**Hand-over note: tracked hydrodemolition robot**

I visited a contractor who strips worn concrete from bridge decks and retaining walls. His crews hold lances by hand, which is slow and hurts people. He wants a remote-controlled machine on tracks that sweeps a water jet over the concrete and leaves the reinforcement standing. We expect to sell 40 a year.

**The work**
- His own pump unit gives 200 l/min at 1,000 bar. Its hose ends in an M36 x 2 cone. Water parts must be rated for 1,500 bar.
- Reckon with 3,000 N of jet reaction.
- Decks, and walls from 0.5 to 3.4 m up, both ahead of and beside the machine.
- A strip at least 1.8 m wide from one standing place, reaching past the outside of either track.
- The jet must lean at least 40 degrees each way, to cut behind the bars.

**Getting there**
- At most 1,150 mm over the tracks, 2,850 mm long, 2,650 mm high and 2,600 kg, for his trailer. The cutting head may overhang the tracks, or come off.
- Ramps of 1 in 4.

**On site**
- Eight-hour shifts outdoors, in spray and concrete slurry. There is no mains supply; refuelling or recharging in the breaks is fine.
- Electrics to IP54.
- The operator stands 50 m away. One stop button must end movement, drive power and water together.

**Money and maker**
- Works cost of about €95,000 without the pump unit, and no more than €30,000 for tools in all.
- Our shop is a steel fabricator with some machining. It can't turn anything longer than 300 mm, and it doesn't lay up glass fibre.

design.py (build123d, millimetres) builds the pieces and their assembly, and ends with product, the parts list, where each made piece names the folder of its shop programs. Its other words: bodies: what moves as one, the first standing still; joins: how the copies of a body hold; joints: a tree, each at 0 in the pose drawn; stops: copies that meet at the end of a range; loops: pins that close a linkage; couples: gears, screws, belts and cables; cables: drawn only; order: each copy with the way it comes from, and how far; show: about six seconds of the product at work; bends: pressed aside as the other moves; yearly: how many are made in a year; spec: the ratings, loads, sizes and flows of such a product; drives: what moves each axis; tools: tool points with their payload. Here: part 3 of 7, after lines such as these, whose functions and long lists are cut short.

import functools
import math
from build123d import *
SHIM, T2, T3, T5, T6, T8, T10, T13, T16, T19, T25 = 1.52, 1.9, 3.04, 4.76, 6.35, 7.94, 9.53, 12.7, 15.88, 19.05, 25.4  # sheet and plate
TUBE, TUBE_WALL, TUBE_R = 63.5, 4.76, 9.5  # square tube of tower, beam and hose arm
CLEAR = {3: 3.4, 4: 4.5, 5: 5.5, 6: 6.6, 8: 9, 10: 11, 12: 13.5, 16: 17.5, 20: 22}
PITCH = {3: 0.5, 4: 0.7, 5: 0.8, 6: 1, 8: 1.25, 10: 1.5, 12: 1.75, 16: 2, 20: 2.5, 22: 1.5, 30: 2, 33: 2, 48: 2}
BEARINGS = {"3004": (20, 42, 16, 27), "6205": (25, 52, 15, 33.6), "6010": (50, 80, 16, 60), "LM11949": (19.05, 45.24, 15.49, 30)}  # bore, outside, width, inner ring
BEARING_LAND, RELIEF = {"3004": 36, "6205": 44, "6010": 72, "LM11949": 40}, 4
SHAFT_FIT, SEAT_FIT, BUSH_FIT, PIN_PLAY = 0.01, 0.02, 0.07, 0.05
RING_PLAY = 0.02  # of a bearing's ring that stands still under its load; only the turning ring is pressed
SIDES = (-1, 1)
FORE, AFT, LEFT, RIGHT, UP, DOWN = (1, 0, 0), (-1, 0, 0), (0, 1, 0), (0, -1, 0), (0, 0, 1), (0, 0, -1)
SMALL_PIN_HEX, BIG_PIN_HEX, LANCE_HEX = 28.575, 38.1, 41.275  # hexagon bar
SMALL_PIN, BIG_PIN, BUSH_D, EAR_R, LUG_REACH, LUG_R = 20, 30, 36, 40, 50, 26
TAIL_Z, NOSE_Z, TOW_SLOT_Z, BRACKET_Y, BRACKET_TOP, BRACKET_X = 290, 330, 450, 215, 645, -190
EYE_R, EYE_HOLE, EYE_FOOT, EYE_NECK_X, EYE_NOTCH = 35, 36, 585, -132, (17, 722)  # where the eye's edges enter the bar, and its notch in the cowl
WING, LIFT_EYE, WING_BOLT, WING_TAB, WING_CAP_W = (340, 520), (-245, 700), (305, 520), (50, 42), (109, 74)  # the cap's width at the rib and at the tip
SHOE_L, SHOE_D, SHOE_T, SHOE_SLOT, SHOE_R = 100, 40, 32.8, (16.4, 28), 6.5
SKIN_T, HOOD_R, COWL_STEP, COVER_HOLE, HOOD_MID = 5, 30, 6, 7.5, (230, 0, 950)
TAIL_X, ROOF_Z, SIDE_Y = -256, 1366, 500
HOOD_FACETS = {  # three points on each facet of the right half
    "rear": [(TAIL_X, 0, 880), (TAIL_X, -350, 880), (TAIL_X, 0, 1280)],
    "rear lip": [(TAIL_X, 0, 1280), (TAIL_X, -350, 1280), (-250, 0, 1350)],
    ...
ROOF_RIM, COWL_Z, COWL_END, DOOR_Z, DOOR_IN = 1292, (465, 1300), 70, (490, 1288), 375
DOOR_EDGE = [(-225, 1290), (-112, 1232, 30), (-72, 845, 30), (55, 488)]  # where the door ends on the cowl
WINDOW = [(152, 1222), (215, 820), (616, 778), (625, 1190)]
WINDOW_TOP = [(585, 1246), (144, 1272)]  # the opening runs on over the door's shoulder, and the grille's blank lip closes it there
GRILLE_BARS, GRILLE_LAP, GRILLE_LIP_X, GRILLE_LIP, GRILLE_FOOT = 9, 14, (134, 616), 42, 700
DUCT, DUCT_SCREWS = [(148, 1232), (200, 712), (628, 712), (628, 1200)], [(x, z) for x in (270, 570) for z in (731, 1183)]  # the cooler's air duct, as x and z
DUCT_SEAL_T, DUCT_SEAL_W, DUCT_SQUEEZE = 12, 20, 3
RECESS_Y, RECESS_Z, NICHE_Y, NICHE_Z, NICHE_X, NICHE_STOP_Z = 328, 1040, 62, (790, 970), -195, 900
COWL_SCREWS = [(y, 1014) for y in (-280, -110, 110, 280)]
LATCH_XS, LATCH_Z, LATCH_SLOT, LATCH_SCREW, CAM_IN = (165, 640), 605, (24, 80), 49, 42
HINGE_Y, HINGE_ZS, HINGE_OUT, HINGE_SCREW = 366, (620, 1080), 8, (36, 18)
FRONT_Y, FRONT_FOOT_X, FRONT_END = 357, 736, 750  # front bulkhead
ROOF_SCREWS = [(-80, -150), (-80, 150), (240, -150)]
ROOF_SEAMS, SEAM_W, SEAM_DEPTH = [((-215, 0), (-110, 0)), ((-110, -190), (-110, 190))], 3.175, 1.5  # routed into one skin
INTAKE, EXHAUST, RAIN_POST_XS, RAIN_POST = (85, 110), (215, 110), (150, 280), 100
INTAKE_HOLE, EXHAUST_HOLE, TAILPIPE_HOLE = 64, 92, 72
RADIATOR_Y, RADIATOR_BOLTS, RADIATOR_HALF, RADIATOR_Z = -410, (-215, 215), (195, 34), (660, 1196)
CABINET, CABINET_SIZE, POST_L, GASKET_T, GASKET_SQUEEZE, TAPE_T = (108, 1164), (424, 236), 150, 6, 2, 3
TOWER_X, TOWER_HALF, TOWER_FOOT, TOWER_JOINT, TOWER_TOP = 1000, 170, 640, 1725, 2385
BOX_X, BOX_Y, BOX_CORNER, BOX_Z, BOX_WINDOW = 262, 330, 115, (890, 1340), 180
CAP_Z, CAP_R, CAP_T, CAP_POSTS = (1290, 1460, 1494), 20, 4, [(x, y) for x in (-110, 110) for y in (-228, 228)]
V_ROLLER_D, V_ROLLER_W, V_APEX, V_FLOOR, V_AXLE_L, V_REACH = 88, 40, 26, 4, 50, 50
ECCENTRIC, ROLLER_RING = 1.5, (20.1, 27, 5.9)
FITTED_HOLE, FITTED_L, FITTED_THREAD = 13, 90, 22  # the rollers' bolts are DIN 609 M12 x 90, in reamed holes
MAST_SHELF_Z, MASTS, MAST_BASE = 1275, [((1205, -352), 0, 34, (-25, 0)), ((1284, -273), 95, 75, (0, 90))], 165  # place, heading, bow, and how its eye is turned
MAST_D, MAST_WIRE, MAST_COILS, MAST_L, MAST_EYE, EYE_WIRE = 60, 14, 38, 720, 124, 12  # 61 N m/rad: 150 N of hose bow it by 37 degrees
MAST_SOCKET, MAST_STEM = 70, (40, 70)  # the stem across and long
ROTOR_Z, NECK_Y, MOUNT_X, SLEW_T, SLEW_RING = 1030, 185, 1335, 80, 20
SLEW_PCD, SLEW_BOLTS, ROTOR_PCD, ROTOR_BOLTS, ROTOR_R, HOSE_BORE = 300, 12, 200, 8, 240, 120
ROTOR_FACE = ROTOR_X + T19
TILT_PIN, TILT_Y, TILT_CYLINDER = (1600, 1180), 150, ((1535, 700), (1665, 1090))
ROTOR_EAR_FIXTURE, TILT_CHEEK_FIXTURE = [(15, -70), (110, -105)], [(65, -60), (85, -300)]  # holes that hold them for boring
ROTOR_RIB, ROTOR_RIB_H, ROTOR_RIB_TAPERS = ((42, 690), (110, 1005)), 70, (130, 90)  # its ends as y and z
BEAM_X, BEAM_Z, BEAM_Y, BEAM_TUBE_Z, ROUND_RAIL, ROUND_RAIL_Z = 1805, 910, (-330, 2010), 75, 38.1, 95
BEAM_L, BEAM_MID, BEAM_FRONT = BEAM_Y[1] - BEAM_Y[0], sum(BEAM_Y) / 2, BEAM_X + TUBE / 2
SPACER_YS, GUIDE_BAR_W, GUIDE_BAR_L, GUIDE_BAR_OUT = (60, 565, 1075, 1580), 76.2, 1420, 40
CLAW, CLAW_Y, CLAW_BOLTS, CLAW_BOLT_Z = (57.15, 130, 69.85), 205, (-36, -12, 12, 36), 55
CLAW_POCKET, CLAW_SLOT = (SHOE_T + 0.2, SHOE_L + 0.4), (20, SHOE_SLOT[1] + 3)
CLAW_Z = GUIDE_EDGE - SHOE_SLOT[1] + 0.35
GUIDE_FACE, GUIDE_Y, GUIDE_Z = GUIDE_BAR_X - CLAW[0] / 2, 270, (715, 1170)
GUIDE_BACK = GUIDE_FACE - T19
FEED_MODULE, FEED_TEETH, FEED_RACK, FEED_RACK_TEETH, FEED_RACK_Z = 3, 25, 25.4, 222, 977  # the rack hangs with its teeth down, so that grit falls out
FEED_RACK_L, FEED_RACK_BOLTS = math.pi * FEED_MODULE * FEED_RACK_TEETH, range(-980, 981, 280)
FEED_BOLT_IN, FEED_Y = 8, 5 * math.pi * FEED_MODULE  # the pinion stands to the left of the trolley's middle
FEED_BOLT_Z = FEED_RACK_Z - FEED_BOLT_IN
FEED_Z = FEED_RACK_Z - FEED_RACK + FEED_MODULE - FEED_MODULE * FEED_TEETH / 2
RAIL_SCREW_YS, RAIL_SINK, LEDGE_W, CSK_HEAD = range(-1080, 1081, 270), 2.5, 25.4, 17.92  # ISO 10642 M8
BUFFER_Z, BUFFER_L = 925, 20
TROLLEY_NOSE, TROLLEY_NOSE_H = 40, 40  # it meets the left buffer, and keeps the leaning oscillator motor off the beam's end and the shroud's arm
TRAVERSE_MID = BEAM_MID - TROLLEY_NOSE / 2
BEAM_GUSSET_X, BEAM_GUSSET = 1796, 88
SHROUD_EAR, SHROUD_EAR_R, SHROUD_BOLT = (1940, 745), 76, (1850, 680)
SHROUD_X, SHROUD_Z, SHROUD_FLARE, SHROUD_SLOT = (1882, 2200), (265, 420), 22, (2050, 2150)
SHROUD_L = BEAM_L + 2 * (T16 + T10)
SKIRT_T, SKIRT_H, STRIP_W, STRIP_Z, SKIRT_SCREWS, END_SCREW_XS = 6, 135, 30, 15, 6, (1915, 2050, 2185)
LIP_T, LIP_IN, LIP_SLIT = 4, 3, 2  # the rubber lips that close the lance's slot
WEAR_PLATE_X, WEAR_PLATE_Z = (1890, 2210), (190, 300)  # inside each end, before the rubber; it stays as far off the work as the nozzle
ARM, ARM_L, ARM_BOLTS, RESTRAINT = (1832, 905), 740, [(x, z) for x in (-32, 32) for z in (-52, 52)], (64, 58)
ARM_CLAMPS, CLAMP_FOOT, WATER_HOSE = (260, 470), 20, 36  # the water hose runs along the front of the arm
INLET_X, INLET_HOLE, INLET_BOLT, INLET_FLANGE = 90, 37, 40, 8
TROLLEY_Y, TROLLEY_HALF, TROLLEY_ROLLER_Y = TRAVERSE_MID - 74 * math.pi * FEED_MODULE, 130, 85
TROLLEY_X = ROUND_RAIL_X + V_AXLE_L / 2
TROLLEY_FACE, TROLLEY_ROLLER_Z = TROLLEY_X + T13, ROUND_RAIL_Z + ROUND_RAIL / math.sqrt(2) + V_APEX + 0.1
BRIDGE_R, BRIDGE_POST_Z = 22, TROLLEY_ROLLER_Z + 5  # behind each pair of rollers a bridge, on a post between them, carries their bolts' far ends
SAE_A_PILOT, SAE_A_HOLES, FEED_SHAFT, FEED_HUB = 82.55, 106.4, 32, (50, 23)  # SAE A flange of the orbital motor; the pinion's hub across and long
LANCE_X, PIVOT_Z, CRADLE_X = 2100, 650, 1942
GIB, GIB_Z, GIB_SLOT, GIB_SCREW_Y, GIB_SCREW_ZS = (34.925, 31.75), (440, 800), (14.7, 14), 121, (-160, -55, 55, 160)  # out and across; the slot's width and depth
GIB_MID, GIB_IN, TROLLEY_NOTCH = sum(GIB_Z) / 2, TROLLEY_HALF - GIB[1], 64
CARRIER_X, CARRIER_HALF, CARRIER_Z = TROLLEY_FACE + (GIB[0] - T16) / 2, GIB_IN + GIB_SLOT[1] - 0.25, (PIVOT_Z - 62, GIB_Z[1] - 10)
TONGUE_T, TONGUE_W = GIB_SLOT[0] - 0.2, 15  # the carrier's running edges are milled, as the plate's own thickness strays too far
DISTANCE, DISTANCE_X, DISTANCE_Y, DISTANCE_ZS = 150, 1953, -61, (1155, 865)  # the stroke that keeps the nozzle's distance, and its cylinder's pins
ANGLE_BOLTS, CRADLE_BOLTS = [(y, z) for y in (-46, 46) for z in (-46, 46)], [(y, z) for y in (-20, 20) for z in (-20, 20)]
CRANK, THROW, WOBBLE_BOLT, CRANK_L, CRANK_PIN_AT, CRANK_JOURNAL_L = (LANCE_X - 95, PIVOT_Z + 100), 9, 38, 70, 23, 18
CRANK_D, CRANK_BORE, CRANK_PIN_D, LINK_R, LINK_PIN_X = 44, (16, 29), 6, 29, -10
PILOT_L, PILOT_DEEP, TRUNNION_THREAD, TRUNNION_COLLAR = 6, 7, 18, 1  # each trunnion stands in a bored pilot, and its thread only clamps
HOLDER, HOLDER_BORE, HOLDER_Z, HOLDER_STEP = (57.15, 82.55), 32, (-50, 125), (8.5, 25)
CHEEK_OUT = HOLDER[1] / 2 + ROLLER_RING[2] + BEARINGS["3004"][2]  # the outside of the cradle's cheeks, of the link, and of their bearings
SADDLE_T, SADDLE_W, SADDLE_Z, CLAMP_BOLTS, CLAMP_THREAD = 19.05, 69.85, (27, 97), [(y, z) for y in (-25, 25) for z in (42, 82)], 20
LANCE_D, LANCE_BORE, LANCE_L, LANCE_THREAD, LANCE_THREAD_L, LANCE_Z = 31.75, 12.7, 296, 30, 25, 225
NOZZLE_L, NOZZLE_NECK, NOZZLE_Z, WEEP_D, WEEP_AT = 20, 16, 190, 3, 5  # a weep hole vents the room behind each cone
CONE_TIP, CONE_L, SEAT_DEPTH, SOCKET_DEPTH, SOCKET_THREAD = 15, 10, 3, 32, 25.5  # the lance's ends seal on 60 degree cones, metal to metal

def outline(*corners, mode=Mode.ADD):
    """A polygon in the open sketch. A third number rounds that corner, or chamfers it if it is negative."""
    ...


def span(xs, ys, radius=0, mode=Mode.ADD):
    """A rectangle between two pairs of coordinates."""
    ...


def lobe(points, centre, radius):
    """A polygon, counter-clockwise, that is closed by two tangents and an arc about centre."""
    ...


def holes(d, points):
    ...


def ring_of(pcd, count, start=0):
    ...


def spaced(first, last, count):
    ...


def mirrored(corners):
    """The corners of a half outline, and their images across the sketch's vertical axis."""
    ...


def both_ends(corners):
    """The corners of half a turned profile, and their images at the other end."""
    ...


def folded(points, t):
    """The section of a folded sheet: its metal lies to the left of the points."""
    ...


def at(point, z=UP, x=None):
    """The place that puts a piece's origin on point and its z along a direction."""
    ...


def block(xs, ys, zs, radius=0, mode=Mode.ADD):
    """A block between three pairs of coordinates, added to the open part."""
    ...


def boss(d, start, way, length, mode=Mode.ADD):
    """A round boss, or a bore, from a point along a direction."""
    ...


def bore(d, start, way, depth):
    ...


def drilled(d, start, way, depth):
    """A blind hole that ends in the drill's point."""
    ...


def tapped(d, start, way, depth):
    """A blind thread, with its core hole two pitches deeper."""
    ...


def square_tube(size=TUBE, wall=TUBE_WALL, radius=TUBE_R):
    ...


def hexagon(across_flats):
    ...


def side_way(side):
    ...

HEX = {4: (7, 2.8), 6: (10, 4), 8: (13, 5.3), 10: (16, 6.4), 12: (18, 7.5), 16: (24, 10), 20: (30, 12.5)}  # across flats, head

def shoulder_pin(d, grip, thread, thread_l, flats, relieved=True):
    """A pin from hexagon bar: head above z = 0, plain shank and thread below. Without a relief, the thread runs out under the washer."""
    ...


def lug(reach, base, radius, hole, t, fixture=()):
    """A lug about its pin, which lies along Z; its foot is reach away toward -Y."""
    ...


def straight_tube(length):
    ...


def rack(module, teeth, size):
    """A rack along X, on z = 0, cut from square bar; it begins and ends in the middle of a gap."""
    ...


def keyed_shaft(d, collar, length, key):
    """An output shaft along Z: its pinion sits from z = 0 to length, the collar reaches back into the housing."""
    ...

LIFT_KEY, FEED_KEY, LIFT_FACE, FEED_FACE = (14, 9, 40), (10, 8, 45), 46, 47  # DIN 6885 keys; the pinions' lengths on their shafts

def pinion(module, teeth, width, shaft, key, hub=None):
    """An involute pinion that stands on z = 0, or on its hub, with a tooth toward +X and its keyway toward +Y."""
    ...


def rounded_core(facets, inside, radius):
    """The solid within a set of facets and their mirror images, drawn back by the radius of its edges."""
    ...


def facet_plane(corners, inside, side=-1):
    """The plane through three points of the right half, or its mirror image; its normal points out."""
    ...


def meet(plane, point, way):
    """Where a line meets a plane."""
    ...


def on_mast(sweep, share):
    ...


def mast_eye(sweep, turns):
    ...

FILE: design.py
@functools.cache
def make_hose_mast(sweep, turns):
    """A coil spring on a tapped socket; the hoses run freely through the eye at its tip, and bow it toward +X."""
    bow = MAST_L / math.radians(sweep)
    with BuildPart() as eye:
        Torus((MAST_EYE + EYE_WIRE) / 2, EYE_WIRE / 2)
    with BuildPart() as coil:
        Torus((MAST_D - MAST_WIRE) / 2, MAST_WIRE / 2)
    with BuildPart() as mast:
        with BuildSketch(Plane.XZ):
            outline((0, 0), (MAST_STEM[0] / 2, 0), (MAST_STEM[0] / 2, MAST_STEM[1]), (MAST_SOCKET / 2, MAST_STEM[1], -3), (MAST_SOCKET / 2, MAST_BASE, -2), (0, MAST_BASE))
        revolve(axis=Axis.Z)
        with BuildSketch(Plane.XY.offset(MAST_BASE)):
            Circle(MAST_D / 2 - MAST_WIRE + 2)
        revolve(axis=Axis((bow, 0, MAST_BASE), LEFT), revolution_arc=sweep)
        add([on_mast(sweep, (k + 0.5) / MAST_COILS) * coil.part.solid() for k in range(MAST_COILS - 2)])
        tip = on_mast(sweep, 1)
        boss(MAST_D + 2, tip.position, -heading(tip), 32)
        add(mast_eye(sweep, turns) * eye.part.solid())
        bore(16, (0, 0, 0), UP, 30)
    return mast.part


# ================================================================ rotator and tilt frame
@functools.cache
def make_neck_rib():
    start = TOWER_X + BOX_X
    with BuildPart() as rib:
        with BuildSketch(Plane.XZ):
            outline((start, BOX_Z[0]), (MOUNT_X, BOX_Z[0]), (MOUNT_X, ROTOR_Z + 160), (start + 15, CAP_Z[0] - 10), (start, CAP_Z[0] - 10))
        extrude(amount=T13 / 2, both=True)
    return rib.part


def make_slew_mount():
    with BuildPart() as plate:
        with BuildSketch(Plane.YZ):
            RectangleRounded(2 * NECK_Y + 34, 370, 25)
            holes(HOSE_BORE, [(0, 0)])
            holes(16, ring_of(SLEW_PCD, SLEW_BOLTS, 15))
        extrude(amount=T19)
    return plate.part


def make_slew_housing():
    """The slewing drive's housing, along X, with its worm and orbital motor upright on the left."""
    with BuildPart() as housing:
        with BuildSketch():
            outline((0, HOSE_BORE / 2), (0, 172), (SLEW_T, 172, -4), (SLEW_T, 130.1), (12, 130.1), (12, HOSE_BORE / 2))
        revolve(axis=Axis.X)
        boss(84, (46, 204, -130), UP, 260)
        block((6, 76), (160, 204), (-75, 75))
        block((4, 88), (162, 246), (128, 250), 12)
        for y, z in ring_of(SLEW_PCD, SLEW_BOLTS, 15):
            bore(CLEAR[16], (0, y, z), FORE, SLEW_T)
    return housing.part


def make_slew_ring():
    with BuildPart() as ring:
        with BuildSketch():
            outline((12.2, HOSE_BORE / 2), (12.2, 130), (SLEW_T + SLEW_RING, 130, -2), (SLEW_T + SLEW_RING, HOSE_BORE / 2))
        revolve(axis=Axis.X)
        for y, z in ring_of(ROTOR_PCD, ROTOR_BOLTS):
            bore(16, (SLEW_T + SLEW_RING, y, z), AFT, 28)
    return ring.part


def make_rotor_plate():
    tail = TILT_CYLINDER[0][1] - ROTOR_Z - 28
    with BuildPart() as plate:
        with BuildSketch(Plane.YZ):
            lobe([(-50, tail), (50, tail)], (0, 0), ROTOR_R)
            holes(HOSE_BORE, [(0, 0)])
            holes(CLEAR[16], ring_of(ROTOR_PCD, ROTOR_BOLTS))
        extrude(amount=T19)
    return plate.part


@functools.cache
def make_rotor_rib():
    """Two of these carry the tilt cylinder's thrust from the plate's tail up to the slewing ring; its ends run out low, so that they raise no notch."""
    length, (low, high) = math.dist(*ROTOR_RIB), ROTOR_RIB_TAPERS
    with BuildPart() as rib:
        with BuildSketch(Plane.XZ):
            outline((0, 0), (length, 0), (length, 10), (length - high, ROTOR_RIB_H, 40), (low, ROTOR_RIB_H, 40), (0, 10))
        extrude(amount=T16 / 2, both=True)
    return rib.part


@functools.cache
def make_rotor_ear():
    return lug(TILT_PIN[0] - ROTOR_FACE, (-5, 190), EAR_R, BIG_PIN, T13, ROTOR_EAR_FIXTURE)


@functools.cache
def make_tilt_base_ear():
    return lug(TILT_CYLINDER[0][0] - ROTOR_FACE, (-20, 76), EAR_R - 4, BIG_PIN, T13)


@functools.cache
def make_tilt_rod_ear():
    return lug(GUIDE_BACK - TILT_CYLINDER[1][0], (-48, 48), EAR_R - 4, BIG_PIN, T13)


@functools.cache
def make_tilt_cheek():
    back, z = GUIDE_BACK - TILT_PIN[0], TILT_PIN[1]
    with BuildPart() as cheek:
        with BuildSketch(Plane.XZ):
            lobe([(back - 40, GUIDE_Z[0] + 20 - z), (back, GUIDE_Z[0] + 20 - z), (back, GUIDE_Z[1] - 10 - z)], (0, 0), EAR_R)
            holes(BUSH_D, [(0, 0)])
            holes(CLEAR[6], TILT_CHEEK_FIXTURE)
        extrude(amount=T19 / 2, both=True)
    return cheek.part


CLAWS = [(side, level) for side in SIDES for level in SIDES]
CLAW_SCREWS = [(side * (CLAW_Y + y), BEAM_Z + level * (CLAW_Z + CLAW_BOLT_Z)) for side, level in CLAWS for y in CLAW_BOLTS]


def make_guide_plate():
    with BuildPart() as plate:
        with BuildSketch(Plane.YZ):
            span((-GUIDE_Y, GUIDE_Y), GUIDE_Z, 20)
            holes(12, CLAW_SCREWS)
        extrude(amount=T19)
    return plate.part


@functools.cache
def make_guide_claw():
    """It holds a shoe in a pocket, and the beam's guide bar runs through the slot; z = 0 faces the beam."""
    with BuildPart() as claw:
        with BuildSketch():
            Rectangle(CLAW[0], CLAW[1])
        extrude(amount=CLAW[2])
        with BuildSketch():
            RectangleRounded(*CLAW_POCKET, SHOE_R)
        extrude(amount=SHOE_D, mode=Mode.SUBTRACT)
        block((-CLAW_SLOT[0] / 2, CLAW_SLOT[0] / 2), (-CLAW[1], CLAW[1]), (0, CLAW_SLOT[1]), mode=Mode.SUBTRACT)
        for y in CLAW_BOLTS:
            bore(CLEAR[12], (-CLAW[0] / 2, y, CLAW_BOLT_Z), FORE, CLAW[0])
    return claw.part


# ================================================================ beam, shroud and hose arm
FEED_BOLT_YS = [TRAVERSE_MID + FEED_Y + y for y in FEED_RACK_BOLTS]


def beam_tube_holes(level):
    """The threads in a beam tube's front wall, each as size, y and z: for its rail, and in the upper one for the rack."""
    return ([(8, y, level * (ROUND_RAIL_Z - BEAM_TUBE_Z)) for y in RAIL_SCREW_YS]
            + [(6, y - BEAM_MID, FEED_BOLT_Z - BEAM_Z - BEAM_TUBE_Z) for y in FEED_BOLT_YS if level > 0])


def beam_tube(level):
    with BuildPart() as tube:
        with BuildSketch(Plane.XZ):
            square_tube(wall=T6)
        extrude(amount=BEAM_L / 2, both=True)
        for d, y, z in beam_tube_holes(level):
            bore(d, (TUBE / 2, y, z), AFT, 2 * T6)
    return tube.part


def make_upper_beam_tube():
    return beam_tube(1)


def make_lower_beam_tube():
    return beam_tube(-1)


@functools.cache
def make_rail_ledge():
    """A round rail lies in the corner between this and its tube, and the rollers press it there."""
    with BuildPart() as ledge:
        with BuildSketch(Plane.XZ):
            Rectangle(LEDGE_W, T8)
        extrude(amount=BEAM_L / 2, both=True)
    return ledge.part


@functools.cache
def make_round_rail():
    """A hardened and chromed shaft; its screws are sunk clear of the rollers' tracks, and it comes off to be renewed."""
    mouth = CSK_HEAD / 2 + RAIL_SINK
    with BuildPart() as rail:
        with BuildSketch(Plane.XZ):
            Circle(ROUND_RAIL / 2)
        extrude(amount=BEAM_L / 2 - 2, both=True)
        for y in RAIL_SCREW_YS:
            bore(CLEAR[8], (ROUND_RAIL / 2, y, 0), AFT, ROUND_RAIL)
            add(Solid.make_cone(mouth, 0, mouth, Plane((ROUND_RAIL / 2, y, 0), z_dir=AFT)), mode=Mode.SUBTRACT)
    return rail.part


@functools.cache
def make_guide_bar():
    with BuildPart() as bar:
        with BuildSketch(Plane.XZ):
            Rectangle(15.875, GUIDE_BAR_W)
        extrude(amount=-GUIDE_BAR_L)
    return bar.part


@functools.cache
def make_beam_spacer():
    with BuildPart() as spacer:
        with BuildSketch(Plane.YZ):
            Rectangle(110, 2 * BEAM_TUBE_Z - TUBE)
            holes(40, [(0, 0)])
        extrude(amount=T10 / 2, both=True)
    return spacer.part


@functools.cache
def make_beam_end():
    rear, front = GUIDE_FACE + 8, TROLLEY_FACE + 14
    with BuildPart() as plate:
        with BuildSketch(Plane.XZ):
            outline((rear, 745, 20), (1820, 650, 20), (1900, 650, 20), (1995, 715, 25), (1995, 780, 25), (front, 830, 20), (front, 1100, 20), (front - 60, GUIDE_Z[1] + 4, 15), (rear, GUIDE_Z[1] + 4, 8))
            holes(16, [SHROUD_EAR])
            holes(12, [SHROUD_BOLT])
            holes(10, [(ARM[0] + x, ARM[1] + z) for x, z in ARM_BOLTS])
            holes(8, [(TROLLEY_X + T13 / 2, BUFFER_Z)])
        extrude(amount=T16 / 2, both=True)
    return plate.part


def make_beam_gusset():
    """It backs the beam's left end under the shift cylinder's lugs."""
    with BuildPart() as gusset:
        with BuildSketch(Plane.YZ):
            outline((0, 0), (0, BEAM_GUSSET), (-10, BEAM_GUSSET), (-BEAM_GUSSET, 10), (-BEAM_GUSSET, 0))
        extrude(amount=T10 / 2, both=True)
    return gusset.part


@functools.cache
def make_feed_rack():
    with BuildPart() as bar:
        add(rack(FEED_MODULE, FEED_RACK_TEETH, FEED_RACK))
        for x in FEED_RACK_BOLTS:
            bore(CLEAR[6], (FEED_RACK_L / 2 + x, -FEED_RACK / 2, FEED_BOLT_IN), LEFT, FEED_RACK)
    return bar.part


@functools.cache
def make_buffer():
    with BuildPart() as buffer:
        with BuildSketch(Plane.XZ):
            outline((0, -10), (4, -10), (4, 0), (15, 0), (13, BUFFER_L, 3), (0, BUFFER_L))
        revolve(axis=Axis.Z)
    return buffer.part


@functools.cache
def make_shroud_arm():
    with BuildPart() as arm:
        with BuildSketch(Plane.XZ):
            lobe([(1826, 800), (1808, 630), (SHROUD_X[0], 540), (SHROUD_X[0], SHROUD_Z[1]), (2056, SHROUD_Z[1]), (2056, 514), (1915, 612)], SHROUD_EAR, SHROUD_EAR_R)
            holes(CLEAR[16], [SHROUD_EAR])
            holes(CLEAR[12], [SHROUD_BOLT])
        extrude(amount=T10 / 2, both=True)
    return arm.part


@functools.cache
def make_ear_washer():
    with BuildPart() as washer:
        with BuildSketch():
            Circle(50)
            holes(CLEAR[16], [(0, 0)])
        extrude(amount=T10)
    return washer.part


FLARE = math.atan2(SHROUD_FLARE, SHROUD_Z[1] - SHROUD_Z[0])
SKIRT_YS = spaced(-SHROUD_L / 2 + 60, SHROUD_L / 2 - 60, SKIRT_SCREWS)
# The lower edges of the shroud's rear and front walls: x runs along the beam, y up the wall, z out of it.
HEMS = [Plane((SHROUD_X[0], 0, SHROUD_Z[0]), x_dir=RIGHT, z_dir=AFT),
        Plane((SHROUD_X[1] + SHROUD_FLARE, 0, SHROUD_Z[0]), x_dir=LEFT, z_dir=(math.cos(FLARE), 0, math.sin(FLARE)))]

# Under the roof on each side of the slot: x runs along the beam, y away from the slot, z down.
LIP_SEATS = [Plane((x + side * LIP_IN, 0, SHROUD_Z[1] - T3), x_dir=side_way(side), z_dir=DOWN) for x, side in zip(SHROUD_SLOT, SIDES)]


def shroud_wall(points, *seats):
    with BuildPart() as wall:
        with BuildSketch(Plane.XZ):
            folded(points, T3)
        extrude(amount=SHROUD_L / 2, both=True)
        for seat in seats:
            with BuildSketch(seat):
                with Locations(*[(y, STRIP_Z) for y in SKIRT_YS]):
                    Circle(CLEAR[6] / 2)
            extrude(amount=2 * T3, both=True, mode=Mode.SUBTRACT)
    return wall.part


def make_shroud_rear_wall():
    return shroud_wall([(SHROUD_SLOT[0], SHROUD_Z[1]), (SHROUD_X[0], SHROUD_Z[1]), (SHROUD_X[0], SHROUD_Z[0])], HEMS[0], LIP_SEATS[0])


def make_shroud_front_wall():
    return shroud_wall([(SHROUD_X[1] + SHROUD_FLARE, SHROUD_Z[0]), (SHROUD_X[1], SHROUD_Z[1]), (SHROUD_SLOT[1], SHROUD_Z[1])], HEMS[1], LIP_SEATS[1])


END_SCREWS = [(x, SHROUD_Z[0] + STRIP_Z) for x in END_SCREW_XS]


@functools.cache
def make_shroud_end():
    with BuildPart() as plate:
        with BuildSketch(Plane.XZ):
            outline((SHROUD_X[0], SHROUD_Z[0]), (SHROUD_X[1] + SHROUD_FLARE, SHROUD_Z[0]), (SHROUD_X[1], SHROUD_Z[1] + 8, 5), (SHROUD_X[0], SHROUD_Z[1] + 8, 5))
            holes(CLEAR[6], END_SCREWS)
        extrude(amount=T5 / 2, both=True)
    return plate.part


@functools.cache
def make_wear_plate():
    """It takes the splash of the jet at the end of a pass, and is renewed"""
    with BuildPart() as plate:
        with BuildSketch(Plane.XZ):
            span(WEAR_PLATE_X, WEAR_PLATE_Z, 10)
            holes(CLEAR[6], END_SCREWS)
        extrude(amount=T6 / 2, both=True)
    return plate.part


def hem_strip(low, t):
    with BuildPart() as strip:
        with BuildSketch():
            span((-SHROUD_L / 2, SHROUD_L / 2), (low, STRIP_W))
            holes(CLEAR[6], [(y, STRIP_Z) for y in SKIRT_YS])
        extrude(amount=t)
    return strip.part


@functools.cache
def make_long_skirt():
    return hem_strip(STRIP_W - SKIRT_H, SKIRT_T)


@functools.cache
def make_long_strip():
    return hem_strip(0, T3)


@functools.cache
def make_slot_lip():
    """A slit strip closes the slot over the jet, and the lance folds its two lips aside as it passes. Parked, it stands in their notch, so that they take no set."""
    screw_x = (SHROUD_SLOT[1] - SHROUD_SLOT[0]) / 2 + LIP_IN + STRIP_Z
    with BuildPart() as lip:
        with BuildSketch():
            Rectangle(2 * (screw_x + STRIP_W - STRIP_Z), SHROUD_L)
            Rectangle(LIP_SLIT, SHROUD_L - STRIP_W, mode=Mode.SUBTRACT)
            holes(CLEAR[6], [(side * screw_x, y) for side in SIDES for y in SKIRT_YS])
            holes(LANCE_D + 1, [(0, TROLLEY_Y - BEAM_MID)])
        extrude(amount=-LIP_T)
    return lip.part


@functools.cache
def make_end_skirt():
    top, toe = SHROUD_Z[0] + STRIP_W, SHROUD_X[1] + SHROUD_FLARE
    with BuildPart() as skirt:
        with BuildSketch(Plane.XZ):
            outline((SHROUD_X[0] - SKIRT_T, top - SKIRT_H, 4), (toe + 45, top - SKIRT_H, 8), (toe + 38, top - 35, 20), (toe + 4, top), (SHROUD_X[0] - SKIRT_T, top, 4))
            holes(CLEAR[6], END_SCREWS)
        extrude(amount=SKIRT_T / 2, both=True)
    return skirt.part


@functools.cache
def make_end_strip():
    with BuildPart() as strip:
        with BuildSketch(Plane.XZ):
            span((SHROUD_X[0], SHROUD_X[1] + SHROUD_FLARE), (SHROUD_Z[0], SHROUD_Z[0] + STRIP_W), 3)
            holes(CLEAR[6], END_SCREWS)
        extrude(amount=T3 / 2, both=True)
    return strip.part


def make_hose_arm():
    return straight_tube(ARM_L)


@functools.cache
def make_hose_clamp(d=WATER_HOSE):
    """A DIN 3015 clamp that stands on z = 0; the hose runs through it along Y, and its upper half comes off."""
    top = d + CLAMP_FOOT + 10
    with BuildPart() as clamp:
        with BuildSketch(Plane.XZ):
            span((-d / 2 - 17, d / 2 + 17), (0, top), 3)
            holes(d + 0.5, [(0, d / 2 + CLAMP_FOOT)])
        extrude(amount=15, both=True)
        with BuildSketch(Plane.XY.offset(top)):
            with Locations(*[(side * (d / 2 + 8), 0) for side in SIDES]):
                hexagon(HEX[6][0])
        extrude(amount=HEX[6][1])
    return clamp.part


def make_hose_arm_flange():
    with BuildPart() as flange:
        with BuildSketch(Plane.XZ):
            RectangleRounded(98, 138, 12)
            holes(CLEAR[10], ARM_BOLTS)
        extrude(amount=T10)
    return flange.part


INLET_BOLTS = [(side * INLET_BOLT, 0) for side in SIDES]


def make_hose_arm_head():
    with BuildPart() as head:
        with BuildSketch(Plane.XZ):
            span((-52, 155), (-38, 112), 12)
            holes(INLET_HOLE, [(INLET_X, 0)])
            holes(8, [(INLET_X + x, z) for x, z in INLET_BOLTS])
            holes(16, [RESTRAINT])  # for the hose's whip restraint
        extrude(amount=T19)
    return head.part


def make_water_inlet():
    """A flanged coupling with an M36 x 2 cone at each end. It stands beside the arm's tube, so that a spanner reaches both hoses' nuts."""
    with BuildPart() as coupling:
        with BuildSketch():
            outline((-INLET_BOLT - 22, 0, 11), (0, -36, 26), (INLET_BOLT + 22, 0, 11), (0, 36, 26))
            holes(CLEAR[8], INLET_BOLTS)
        extrude(amount=INLET_FLANGE)
        with BuildSketch():
            hexagon(41)
        extrude(amount=INLET_FLANGE + 10)
        boss(36, (0, 0, -50), UP, 95)
        bore(LANCE_BORE, (0, 0, -50), UP, 95)
    return coupling.part


# ================================================================ lance unit
TROLLEY_ROLLERS = [(y * TROLLEY_ROLLER_Y, BEAM_Z + z * TROLLEY_ROLLER_Z) for z in SIDES for y in SIDES]
FEED_BOLTS = [(FEED_Y, FEED_Z + end * SAE_A_HOLES / 2) for end in SIDES]
GIB_SCREWS = [(side * GIB_SCREW_Y, GIB_MID + z) for side in SIDES for z in GIB_SCREW_ZS]
FEED_PINION_X = BEAM_FRONT + FEED_RACK + 1 + FEED_HUB[1]  # the front of the pinion's hub

def make_trolley_plate():
    """Its legs carry the gibs, and the angle drive rises and sinks between them."""
    top, fork_top = 1102, DISTANCE_ZS[0] + 40
    tip, low, high = TROLLEY_HALF + TROLLEY_NOSE, BUFFER_Z - TROLLEY_NOSE_H / 2, BUFFER_Z + TROLLEY_NOSE_H / 2
    with BuildPart() as plate:
        with BuildSketch(Plane.YZ):
            outline((TROLLEY_NOTCH, PIVOT_Z + 66, 6), (TROLLEY_NOTCH, GIB_Z[0], 10), (TROLLEY_HALF, GIB_Z[0], 4),
                    (TROLLEY_HALF, low, 10), (tip, low, 4), (tip, high, 4), (TROLLEY_HALF, high, 10), (TROLLEY_HALF, top, 20), (30, top, 20),
                    (DISTANCE_Y + 45, fork_top, 10), (DISTANCE_Y - 45, fork_top, 10), (-TROLLEY_HALF, top, 20),
                    (-TROLLEY_HALF, GIB_Z[0], 4), (-TROLLEY_NOTCH, GIB_Z[0], 10), (-TROLLEY_NOTCH, PIVOT_Z + 66, 6))
            holes(FITTED_HOLE, [(y + math.copysign(ECCENTRIC, y), z) for y, z in TROLLEY_ROLLERS])
            holes(SAE_A_PILOT + 0.3, [(FEED_Y, FEED_Z)])
            holes(12, FEED_BOLTS)
            holes(8, GIB_SCREWS)
        extrude(amount=T13)
    return plate.part


@functools.cache
def make_bridge_post():
    return straight_tube(V_AXLE_L)


@functools.cache
def make_roller_bridge():
    """It is welded on its post, and reamed together with the trolley's plate; x runs along the beam, y away from it."""
    post, half = BRIDGE_POST_Z - TROLLEY_ROLLER_Z, TUBE / 2
    with BuildPart() as bridge:
        with BuildSketch():
            SlotCenterToCenter(2 * TROLLEY_ROLLER_Y + 2 * ECCENTRIC, 2 * BRIDGE_R)
            span((-half - 4, half + 4), (post - half, post + half), TUBE_R - 4)
            holes(FITTED_HOLE, [(side * (TROLLEY_ROLLER_Y + ECCENTRIC), 0) for side in SIDES])
        extrude(amount=T10 / 2, both=True)
    return bridge.part


@functools.cache
def make_trolley_lug():
    return lug(DISTANCE_X - TROLLEY_FACE, (-32, 32), LUG_R, SMALL_PIN, T13)


@functools.cache
def make_carrier_lug():
    return lug(DISTANCE_X - CARRIER_X - T16, (-28, 28), LUG_R - 4, SMALL_PIN, T13)


@functools.cache
def make_gib():
    """A bar along Z with its back on x = 0; the carrier's edge runs in the slot in its face at y = 0."""
    with BuildPart() as gib:
        with BuildSketch():
            span((0, GIB[0]), (0, GIB[1]))
            span([(GIB[0] + end * GIB_SLOT[0]) / 2 for end in SIDES], (0, GIB_SLOT[1]), mode=Mode.SUBTRACT)
        extrude(amount=GIB_Z[1] - GIB_MID, both=True)
        for z in GIB_SCREW_ZS:
            bore(CLEAR[8], (0, GIB_SCREW_Y - GIB_IN, z), FORE, GIB[0])
        bore(6, (GIB[0] / 2, GIB[1], 0), RIGHT, GIB[1])
    return gib.part


def carrier_blank():
    (low, high), ear = CARRIER_Z, DISTANCE_ZS[1] + 34
    with BuildPart() as plate:
        with BuildSketch(Plane.YZ):
            outline((-CARRIER_HALF, low, 6), (CARRIER_HALF, low, 6), (CARRIER_HALF, high, 6), (DISTANCE_Y + 60, high, 20), (DISTANCE_Y + 33, ear, 6),
                    (DISTANCE_Y - 33, ear, 6), (DISTANCE_Y - 33, high, 6), (-CARRIER_HALF, high, 6))
            holes(84, [(0, PIVOT_Z)])
            holes(CLEAR[10], [(y, PIVOT_Z + z) for y, z in ANGLE_BOLTS])
        extrude(amount=T16)
    return plate.part


def make_lance_carrier():
    """It carries the angle drive, and sinks as the lance leans, so that the nozzle keeps its distance from the work."""
    blank, rebate = carrier_blank(), (T16 - TONGUE_T) / 2
    with BuildPart() as plate:
        add(blank)
        for xs in ((0, rebate), (T16 - rebate, T16)):
            for ys in ((-CARRIER_HALF, TONGUE_W - CARRIER_HALF), (CARRIER_HALF - TONGUE_W, CARRIER_HALF)):
                block(xs, ys, (CARRIER_Z[0], CARRIER_Z[1] + 10), mode=Mode.SUBTRACT)
    return plate.part


def make_feed_motor():
    """An orbital motor with a spring brake, on an SAE A flange; its shaft leaves along -X."""
    with BuildPart() as motor:
        with BuildSketch(Plane.YZ):
            outline((0, -90, 15), (58, 0, 44), (0, 90, 15), (-58, 0, 44))
            holes(CLEAR[12], [(0, z - FEED_Z) for _, z in FEED_BOLTS])
        extrude(amount=13)
        boss(SAE_A_PILOT, (0, 0, 0), AFT, 6)
        boss(86, (0, 0, 0), FORE, 62)
        boss(80, (0, 0, 0), FORE, 152)
        block((75, 135), (20, 62), (-30, 30), 4)  # counterbalance valve
        bore(FEED_SHAFT + 8.1, (-6, 0, 0), FORE, 60)
    return motor.part


def make_feed_shaft():
    return keyed_shaft(FEED_SHAFT, (FEED_SHAFT + 8, TROLLEY_FACE - FEED_PINION_X + 53.8), FEED_FACE, FEED_KEY)


def make_feed_pinion():
    return pinion(FEED_MODULE, FEED_TEETH, FEED_FACE, FEED_SHAFT, FEED_KEY, FEED_HUB)


def make_angle_drive():
    """A helical rotary actuator behind the carrier. Its relief valves let the lance fold back when the nozzle meets 900 N."""
    with BuildPart() as housing:
        block((-18, 0), (-60, 60), (-60, 60), 3)
        boss(104, (0, 0, 0), AFT, 140)
        block((-110, -40), (40, 68), (-20, 20), 3)
        bore(80.1, (0, 0, 0), AFT, 120)
        for y, z in ANGLE_BOLTS:
            bore(10, (0, y, z), AFT, 18)
    return housing.part


def make_angle_flange():
    with BuildPart() as flange:
        boss(80, (CRADLE_X - CARRIER_X, 0, 0), AFT, CRADLE_X - CARRIER_X + 119.8)
        for y, z in CRADLE_BOLTS:
            bore(10, (CRADLE_X - CARRIER_X, y, z), AFT, 18)
    return flange.part


def make_cradle_back():
    with BuildPart() as plate:
        with BuildSketch(Plane.YZ):
            outline(*mirrored([(CHEEK_OUT + 5, -48, 10), (CHEEK_OUT + 5, 54, 10), (48, CRANK[1] - PIVOT_Z + 56, 10)]))
            holes(CLEAR[10], CRADLE_BOLTS)
        extrude(amount=T13)
    return plate.part


def seated_lug(reach, half, radius, size, t, bolts=(), play=-SEAT_FIT):
    """A lug with a bearing's seat in its +Z face."""
    with BuildPart() as piece:
        add(lug(reach, (-half, half), radius, BEARING_LAND[size], t))
        bore(BEARINGS[size][1] + play, (0, 0, t / 2), DOWN, BEARINGS[size][2])
        for x in bolts:
            bore(8, (x, 0, t / 2), DOWN, t)
    return piece.part


@functools.cache
def make_cradle_cheek():
    return seated_lug(LANCE_X - CRADLE_X - T13, 42, 36, "3004", T19)


def make_oscillator_bracket():
    return seated_lug(CRANK[0] - CRADLE_X - T13, 49, 48, "6205", T19, (-WOBBLE_BOLT, WOBBLE_BOLT), RING_PLAY)


def make_crank_bracket():
    """It carries the crank beside the link, so that no bending reaches the motor's shaft. The link's thrust swings to and fro, so both rings are tight."""
    return seated_lug(CRANK[0] - CRADLE_X - T13, 49, 48, "6010", T19, play=-SHAFT_FIT)


def make_oscillator_motor():
    """A small orbital motor; its shaft leaves along -Z."""
    with BuildPart() as motor:
        with BuildSketch():
            SlotOverall(2 * WOBBLE_BOLT + 18, 44)
            holes(CLEAR[8], [(side * WOBBLE_BOLT, 0) for side in SIDES])
        extrude(amount=10)
        boss(60, (0, 0, 0), UP, 104)
        boss(43.9, (0, 0, 0), DOWN, 2)
        bore(16.1, (0, 0, -2), UP, 42)
    return motor.part


def make_oscillator_shaft():
    with BuildPart() as shaft:
        boss(15.98, (0, 0, 39.8), DOWN, 39.8 + T19 + 13)
        bore(6, (-8, 0, BEARINGS["6205"][2] - T19 - CRANK_PIN_AT), FORE, 16)
    return shaft.part


def trunnion_seat(start, way):
    """A pilot, and the thread behind it."""
    tapped(16, start, way, PILOT_DEEP + TRUNNION_THREAD)
    bore(BEARINGS["3004"][0], start, way, PILOT_DEEP)


def make_crank():
    """It runs on a journal at each end; the link's trunnion stands off its axis by the throw."""
    small, large = (BEARINGS[size][0] / 2 + SHAFT_FIT / 2 for size in ("6205", "6010"))
    width, step = BEARINGS["6205"][2], CRANK_L - CRANK_JOURNAL_L
    with BuildPart() as crank:
        with BuildSketch(Plane.XZ):
            outline((0, 0), (small, 0, -0.6), (small, width), (15.5, width), (15.5, width + 1), (CRANK_D / 2, width + 1), (CRANK_D / 2, step), (large, step, -0.6),
                    (large, CRANK_L, -0.6), (0, CRANK_L))
        revolve(axis=Axis.Z)
        bore(CRANK_BORE[0], (0, 0, 0), UP, CRANK_BORE[1])
        drilled(CRANK_BORE[0] - 0.5, (0, 0, 0), UP, CRANK_BORE[1] + 1)
        bore(CRANK_PIN_D - SEAT_FIT, (-CRANK_D / 2, 0, CRANK_PIN_AT), FORE, CRANK_D)
        trunnion_seat((THROW, 0, CRANK_L), DOWN)
    return crank.part


LINK_L = math.hypot(LANCE_X + LINK_PIN_X - CRANK[0], THROW)


def make_link():
    """Its bearings are pressed in from the top, to a shoulder. The stalled motor puts 5.6 kN through them; they bear 9 standing still."""
    with BuildPart() as link:
        with BuildSketch():
            with Locations((LINK_L / 2, 0)):
                SlotCenterToCenter(LINK_L, 2 * LINK_R)
            holes(BEARING_LAND["3004"], [(0, 0), (LINK_L, 0)])
        extrude(amount=-T19)
        for x in (0, LINK_L):
            bore(BEARINGS["3004"][1] - SEAT_FIT, (x, 0, 0), DOWN, BEARINGS["3004"][2])
    return link.part


HOLDER_SEATS = [*(((0, side * HOLDER[1] / 2, 0), side_way(-side)) for side in SIDES), ((LINK_PIN_X, -HOLDER[1] / 2, CRANK[1] - PIVOT_Z), LEFT)]


def make_lance_holder():
    """A block about the trunnions' axis. Its front is cut away above them, and there the saddle presses the lance into the bore."""
    with BuildPart() as holder:
        with BuildSketch(Plane.XY.offset(HOLDER_Z[0])):
            Rectangle(*HOLDER)
            holes(HOLDER_BORE, [((HOLDER_BORE - LANCE_D) / 2, 0)])
        extrude(amount=HOLDER_Z[1] - HOLDER_Z[0])
        block((HOLDER_STEP[0], HOLDER[0]), (-HOLDER[1], HOLDER[1]), (HOLDER_STEP[1], HOLDER_Z[1]), mode=Mode.SUBTRACT)
        for start, way in HOLDER_SEATS:
            trunnion_seat(start, way)
        for y, z in CLAMP_BOLTS:
            tapped(10, (HOLDER_STEP[0], y, z), AFT, CLAMP_THREAD)
    return holder.part


def make_lance_saddle():
    """Its groove has the lance's own radius, and it stands 1 mm off the holder, so that its bolts squeeze the lance."""
    with BuildPart() as saddle:
        with BuildSketch(Plane.XY.offset(SADDLE_Z[0])):
            span((HOLDER[0] / 2 - SADDLE_T, HOLDER[0] / 2), (-SADDLE_W / 2, SADDLE_W / 2))
            holes(LANCE_D, [(0, 0)])
        extrude(amount=SADDLE_Z[1] - SADDLE_Z[0])
        for y, z in CLAMP_BOLTS:
            bore(CLEAR[10], (HOLDER[0] / 2, y, z), AFT, SADDLE_T)
    return saddle.part


TRUNNION_GRIP = TRUNNION_COLLAR + CHEEK_OUT - HOLDER[1] / 2 + PILOT_L


@functools.cache
def make_trunnion():
    """Two carry the lance's holder, and two the link. Its collar clamps the bearing's inner ring and a spacing ring."""
    plain = shoulder_pin(BEARINGS["3004"][0] - RING_PLAY, TRUNNION_GRIP, 16, TRUNNION_THREAD, SMALL_PIN_HEX)
    with BuildPart() as pin:
        add(plain)
        boss(ROLLER_RING[1], (0, 0, 0), DOWN, TRUNNION_COLLAR)
    return pin.part


def cone_radius(back):
    """The radius of a lance tube's cone, so far behind its tip."""
    return CONE_TIP / 2 + back * math.tan(math.radians(30))


SEAT_THROAT = (CONE_TIP - LANCE_BORE) / 2 / math.tan(math.radians(30))  # how far a seat runs on past the tip


def lance_socket(tip, way):
    """The thread that takes a lance tube whose tip lies at z = tip, with its weep hole; it opens toward way."""
    mouth = Vector(0, 0, tip + way * SOCKET_DEPTH)
    bore(LANCE_THREAD, mouth, (0, 0, -way), SOCKET_THREAD)
    bore(LANCE_THREAD - PITCH[LANCE_THREAD], mouth, (0, 0, -way), SOCKET_DEPTH - SEAT_DEPTH)
    bore(WEEP_D, (0, 0, tip + way * WEEP_AT), LEFT, LANCE_HEX)


def cone_seat(tip, way):
    add(Solid.make_cone(LANCE_BORE / 2, cone_radius(SEAT_DEPTH), SEAT_THROAT + SEAT_DEPTH, Plane((0, 0, tip - way * SEAT_THROAT), z_dir=(0, 0, way))), mode=Mode.SUBTRACT)


@functools.cache
def make_lance_tube():
    """Two of these, end to end, make the lance. Quenched and tempered, the steel yields at 700 MPa; 1500 bar give 334 at the thread's relief."""
    tip, core = LANCE_L / 2, LANCE_THREAD / 2 - 1.5
    start, end = tip - CONE_L, tip - CONE_L - LANCE_THREAD_L
    with BuildPart() as tube:
        with BuildSketch(Plane.XZ):
            outline(*both_ends([(LANCE_BORE / 2, tip), (CONE_TIP / 2, tip), (cone_radius(CONE_L), start), (LANCE_THREAD / 2, start, -1.5), (LANCE_THREAD / 2, end),
                                (core, end), (core, end - RELIEF), (LANCE_D / 2, end - RELIEF)]))
        revolve(axis=Axis.Z)
    return tube.part


def make_lance_coupling():
    with BuildPart() as coupling:
        with BuildSketch():
            hexagon(LANCE_HEX)
            holes(LANCE_BORE, [(0, 0)])
        extrude(amount=SEAT_DEPTH + SOCKET_DEPTH, both=True)
        for end in SIDES:
            lance_socket(end * SEAT_DEPTH, end)
            cone_seat(end * SEAT_DEPTH, end)
    return coupling.part


def make_nozzle_nut():
    """It draws the nozzle's seat on the lance's cone."""
    tip = LANCE_Z - NOZZLE_Z
    with BuildPart() as nut:
        with BuildSketch():
            hexagon(LANCE_HEX)
            holes(NOZZLE_NECK, [(0, 0)])
        extrude(amount=tip + SOCKET_DEPTH)
        lance_socket(tip, 1)
        bore(LANCE_THREAD - PITCH[LANCE_THREAD], (0, 0, tip - NOZZLE_L), UP, NOZZLE_L + SEAT_DEPTH)
    return nut.part


def make_nozzle():
    with BuildPart() as nozzle:
        with BuildSketch(Plane.XZ):
            outline((LANCE_BORE / 2, -SEAT_THROAT), (cone_radius(SEAT_DEPTH), SEAT_DEPTH), (13.8, SEAT_DEPTH), (13.8, -NOZZLE_L), (7.8, -NOZZLE_L), (7.8, NOZZLE_Z - LANCE_Z), (1.6, NOZZLE_Z - LANCE_Z), (1.6, -NOZZLE_L - 4))
        revolve(axis=Axis.Z)
    return nozzle.part


def make_lance_swivel():
    with BuildPart() as swivel:
        with BuildSketch(Plane.XY.offset(-SOCKET_DEPTH)):
            hexagon(41)
        extrude(amount=50)
        boss(36, (0, 0, 0), UP, 52)
        bore(LANCE_BORE, (0, 0, 52), DOWN, 52 + SEAT_DEPTH)
        lance_socket(0, -1)
        cone_seat(0, -1)
    return swivel.part


# ================================================================ hood
@functools.cache
def hood_core():
    return rounded_core(HOOD_FACETS.values(), HOOD_MID, HOOD_R)


@functools.cache
def hood_body(inset):
    """The whole hood as one solid, drawn in from its outside."""
    return offset(hood_core(), HOOD_R - inset, kind=Kind.ARC)


def hood_facet(name, side=-1, inset=0):
    return facet_plane(HOOD_FACETS[name], HOOD_MID, side).offset(-inset)


RAIN_POSTS = [(x, EXHAUST[1]) for x in RAIN_POST_XS]


@functools.cache
def roof_openings(exhaust_d=EXHAUST_HOLE):
    with BuildSketch() as openings:
        for d, centre in ((INTAKE_HOLE, INTAKE), (exhaust_d, EXHAUST)):
            with Locations(centre):
                Circle(d / 2)
    return openings.sketch


def pierce_roof(top, t, screw_d, post_d, exhaust_d=EXHAUST_HOLE):
    extrude(Pos(0, 0, top) * roof_openings(exhaust_d), amount=-t, mode=Mode.SUBTRACT)
    for d, points in ((screw_d, ROOF_SCREWS), (post_d, RAIN_POSTS)):
        for x, y in points:
            bore(d, (x, y, top), DOWN, t)


def make_roof():
    outside, inside = hood_body(0), hood_body(SKIN_T)
    with BuildPart() as roof:
        add(outside)
        add(inside, mode=Mode.SUBTRACT)
        split(bisect_by=Plane.XY.offset(ROOF_RIM))
        pierce_roof(ROOF_Z + 1, SKIN_T + 2, COVER_HOLE, CLEAR[8])
        with BuildSketch(Plane.XY.offset(ROOF_Z)):
            for start, end in ROOF_SEAMS:
                SlotCenterPoint((Vector(start) + Vector(end)) / 2, end, SEAM_W)
        extrude(amount=-SEAM_DEPTH, mode=Mode.SUBTRACT)
    return roof.part


@functools.cache
def cowl_openings():
    """The console's recess, the stop button's niche, the notch for the rear bracket and its eye."""
    with BuildSketch(Plane.YZ.offset(TAIL_X)) as openings:
        outline(*mirrored([(RECESS_Y - 2, RECESS_Z, 12), (RECESS_Y - 2, COWL_Z[1] + 20, 12)]))
        outline(*mirrored([(NICHE_Y - 2, NICHE_Z[0], 12), (NICHE_Y - 2, NICHE_Z[1], 12)]))
        outline(*mirrored([(WING[0] + 8, COWL_Z[0] - 20, 12), (WING[0] + 8, WING[1] + 6, 12), (BRACKET_Y + 12, BRACKET_TOP + 10, 12),
                           (EYE_NOTCH[0], BRACKET_TOP + 10, 12), (*EYE_NOTCH, 12)]))
    return openings.sketch


def make_cowl():
    outside, inside = hood_body(COWL_STEP), hood_body(COWL_STEP + SKIN_T)
    with BuildPart() as cowl:
        add(outside)
        add(inside, mode=Mode.SUBTRACT)
        block((TAIL_X, COWL_END), (-SIDE_Y, SIDE_Y), COWL_Z, mode=Mode.INTERSECT)
        extrude(cowl_openings(), amount=COWL_END - TAIL_X + 1, dir=FORE, mode=Mode.SUBTRACT)
        for y, z in COWL_SCREWS:
            bore(COVER_HOLE, (TAIL_X, y, z), FORE, COWL_STEP + 2 * SKIN_T)
    return cowl.part


def hinge_place(side, z, on_door):
    """A hinge leaf's place: z along the pin, x along the leaf, on the inner face of the door or of the front bulkhead."""
    face = hood_facet("front", side, SKIN_T)
    knuckle = face.offset(HINGE_OUT)
    low, high = (meet(knuckle, (0, side * HINGE_Y, level), FORE) for level in (z, z + 1))
    along = face.z_dir.cross(high - low).normalized() if on_door else Vector(LEFT)
    along *= math.copysign(1, along.Y * side * (1 if on_door else -1))
    return at(low, (high - low) * (side if on_door else -side), along)


def hinge_screws(side, on_door):
    """The places of the screws in a side's door leaves or frame leaves, on the face outside them."""
    out = SKIN_T if on_door else T5
    return [hinge_place(side, z, on_door) * at((HINGE_SCREW[0], HINGE_OUT - out, end * HINGE_SCREW[1]), RIGHT) for z in HINGE_ZS for end in SIDES]


def heading(place):
    return (place * Pos(0, 0, 1)).position - place.position


LATCH_SCREWS = [(x, LATCH_Z + end * LATCH_SCREW) for x in LATCH_XS for end in SIDES]


@functools.cache
def door_openings():
    """The offcut behind the door's rear edge, the grille's window, the latches' slots."""
    with BuildSketch(Plane.XZ) as openings:
        outline(*DOOR_EDGE, (DOOR_EDGE[-1][0], DOOR_Z[0] - 25, 8), (TAIL_X - 20, DOOR_Z[0] - 25, 8), (TAIL_X - 20, DOOR_EDGE[0][1], 8))
        outline(*[(*corner, 12) for corner in WINDOW[1:] + WINDOW_TOP])
        with Locations(*[(x, LATCH_Z) for x in LATCH_XS]):
            RectangleRounded(*LATCH_SLOT, 7)
    return openings.sketch


@functools.cache
def make_right_door():
    outside, inside = hood_body(0), hood_body(SKIN_T)
    with BuildPart() as door:
        add(outside)
        add(inside, mode=Mode.SUBTRACT)
        block((TAIL_X, FRONT_END), (-SIDE_Y - 1, -DOOR_IN), DOOR_Z, mode=Mode.INTERSECT)
        extrude(door_openings(), amount=SIDE_Y + 1, dir=RIGHT, mode=Mode.SUBTRACT)
        for x, z in LATCH_SCREWS:
            bore(CLEAR[4], (x, -SIDE_Y - 1, z), LEFT, SKIN_T + 2)
        for place in hinge_screws(-1, True):
            bore(CLEAR[6], place.position + heading(place), -heading(place), SKIN_T + 2)
    return door.part


def make_left_door():
    right = make_right_door()
    with BuildPart() as door:
        add(right.mirror(Plane.XZ))
    return door.part


def grille_place(side, depth):
    """A plane so far behind the inner face of a door's side, with x forward and y up."""
    face = hood_facet("side", side, SKIN_T)
    origin = meet(face, (0, 0, 0), LEFT)
    return at(origin, face.z_dir * -side, meet(face, FORE, LEFT) - origin) * Pos(0, 0, side * depth)


def round_the_window(lap, radius, mode=Mode.ADD):
    outline(*[(x + dx * lap, z + dz * lap, radius) for (x, z), (dx, dz) in zip(WINDOW, ((-1, 1), (-1, -1), (1, -1), (1, 1)))], mode=mode)


@functools.cache
def make_grille_tape():
    """Double-sided foam, which lets door and grille grow apart in the sun."""
    with BuildPart() as tape:
        with BuildSketch():
            round_the_window(GRILLE_LAP, 10)
            round_the_window(1, 12, Mode.SUBTRACT)
            outline(*[(x + dx, z + dz) for (x, z), dx, dz in ((WINDOW[0], -30, -16), (WINDOW[3], 30, -16), (WINDOW[3], 30, 60), (WINDOW[0], -30, 60))], mode=Mode.SUBTRACT)
        extrude(amount=TAPE_T / 2, both=True)
    return tape.part


def grille_fold():
    """The ends of the line on which the right grille turns in under the door's shoulder, on its outer face, and the angle of that fold."""
    face, shoulder = Plane(grille_place(-1, TAPE_T)), hood_facet("shoulder", -1, SKIN_T + TAPE_T)
    ends = [face.to_local_coords(meet(shoulder, face.from_local_coords((x, 0, 0)), face.y_dir)) for x in GRILLE_LIP_X]
    return *ends, math.radians(face.z_dir.get_angle(shoulder.z_dir))


@functools.cache
def make_grille():
    """Its outer face is z = 0. Behind the door it runs on down, blank, so that the duct's seal lies on one flat face."""
    top_rear, low_rear, low_front, top_front = (Vector(*corner) for corner in WINDOW)
    rear, front, angle = grille_fold()
    along = (front - rear).normalized()
    up, stub, nose = Vector(UP).cross(along), 8, top_front.X + GRILLE_LAP
    lip = Plane(front, x_dir=along, z_dir=Vector(UP) * math.cos(angle) + up * math.sin(angle))
    with BuildPart() as grille:
        with BuildSketch(Plane(rear, x_dir=up, z_dir=along)):
            folded([(GRILLE_LIP * math.cos(angle), -GRILLE_LIP * math.sin(angle)), (0, 0), (-stub, 0)], T2)
        extrude(amount=(front - rear).length)
        with BuildSketch(lip):
            outline((0, 10), (0, GRILLE_LIP), (-22, GRILLE_LIP))
        extrude(amount=-T2, mode=Mode.SUBTRACT)
        with BuildSketch():
            outline(*[(p.X, p.Y) for p in (front - up * stub, rear - up * stub)], (DUCT[1][0] - GRILLE_LAP, GRILLE_FOOT, 10), (nose, GRILLE_FOOT, 10), (nose, top_front.Y + 16, 10))
            for k in range(GRILLE_BARS):
                a, b = (k + 0.25) / GRILLE_BARS, (k + 0.75) / GRILLE_BARS
                tops, lows = ([first + (last - first) * f for f in (a, b)] for first, last in ((top_rear, top_front), (low_rear, low_front)))
                outline(*[(c.X, c.Y + dz, 6) for c, dz in ((tops[0], -8), (lows[0], 8), (lows[1], 8), (tops[1], -8))], mode=Mode.SUBTRACT)
        extrude(amount=-T2)
    return grille.part


def make_left_grille():
    right = make_grille()
    with BuildPart() as grille:
        add(right.mirror(Plane.XY))
    return grille.part


def duct_outline(grown, radius=0, mode=Mode.ADD):
    """The line of the duct's walls, moved out by so much."""
    points = [Vector(*corner) for corner in DUCT]
    outs = [(b - a).normalized().cross(Vector(UP)) for a, b in zip(points, points[1:] + points[:1])]
    moved = [point + (outs[k - 1] + outs[k]) * (grown / (1 + outs[k - 1].dot(outs[k]))) for k, point in enumerate(points)]
    outline(*[(point.X, point.Y, radius) for point in moved], mode=mode)


def make_duct_seal():
    """The closing door presses it on the duct's edge"""
    with BuildPart() as seal:
        with BuildSketch():
            duct_outline(DUCT_SEAL_W / 2 - 1, 10)
            duct_outline(-DUCT_SEAL_W / 2 - 1, 4, Mode.SUBTRACT)
        extrude(amount=-DUCT_SEAL_T)
    return seal.part


DUCT_FACE = Plane((0, RADIATOR_Y - RADIATOR_HALF[1], 0), x_dir=FORE, z_dir=RIGHT)
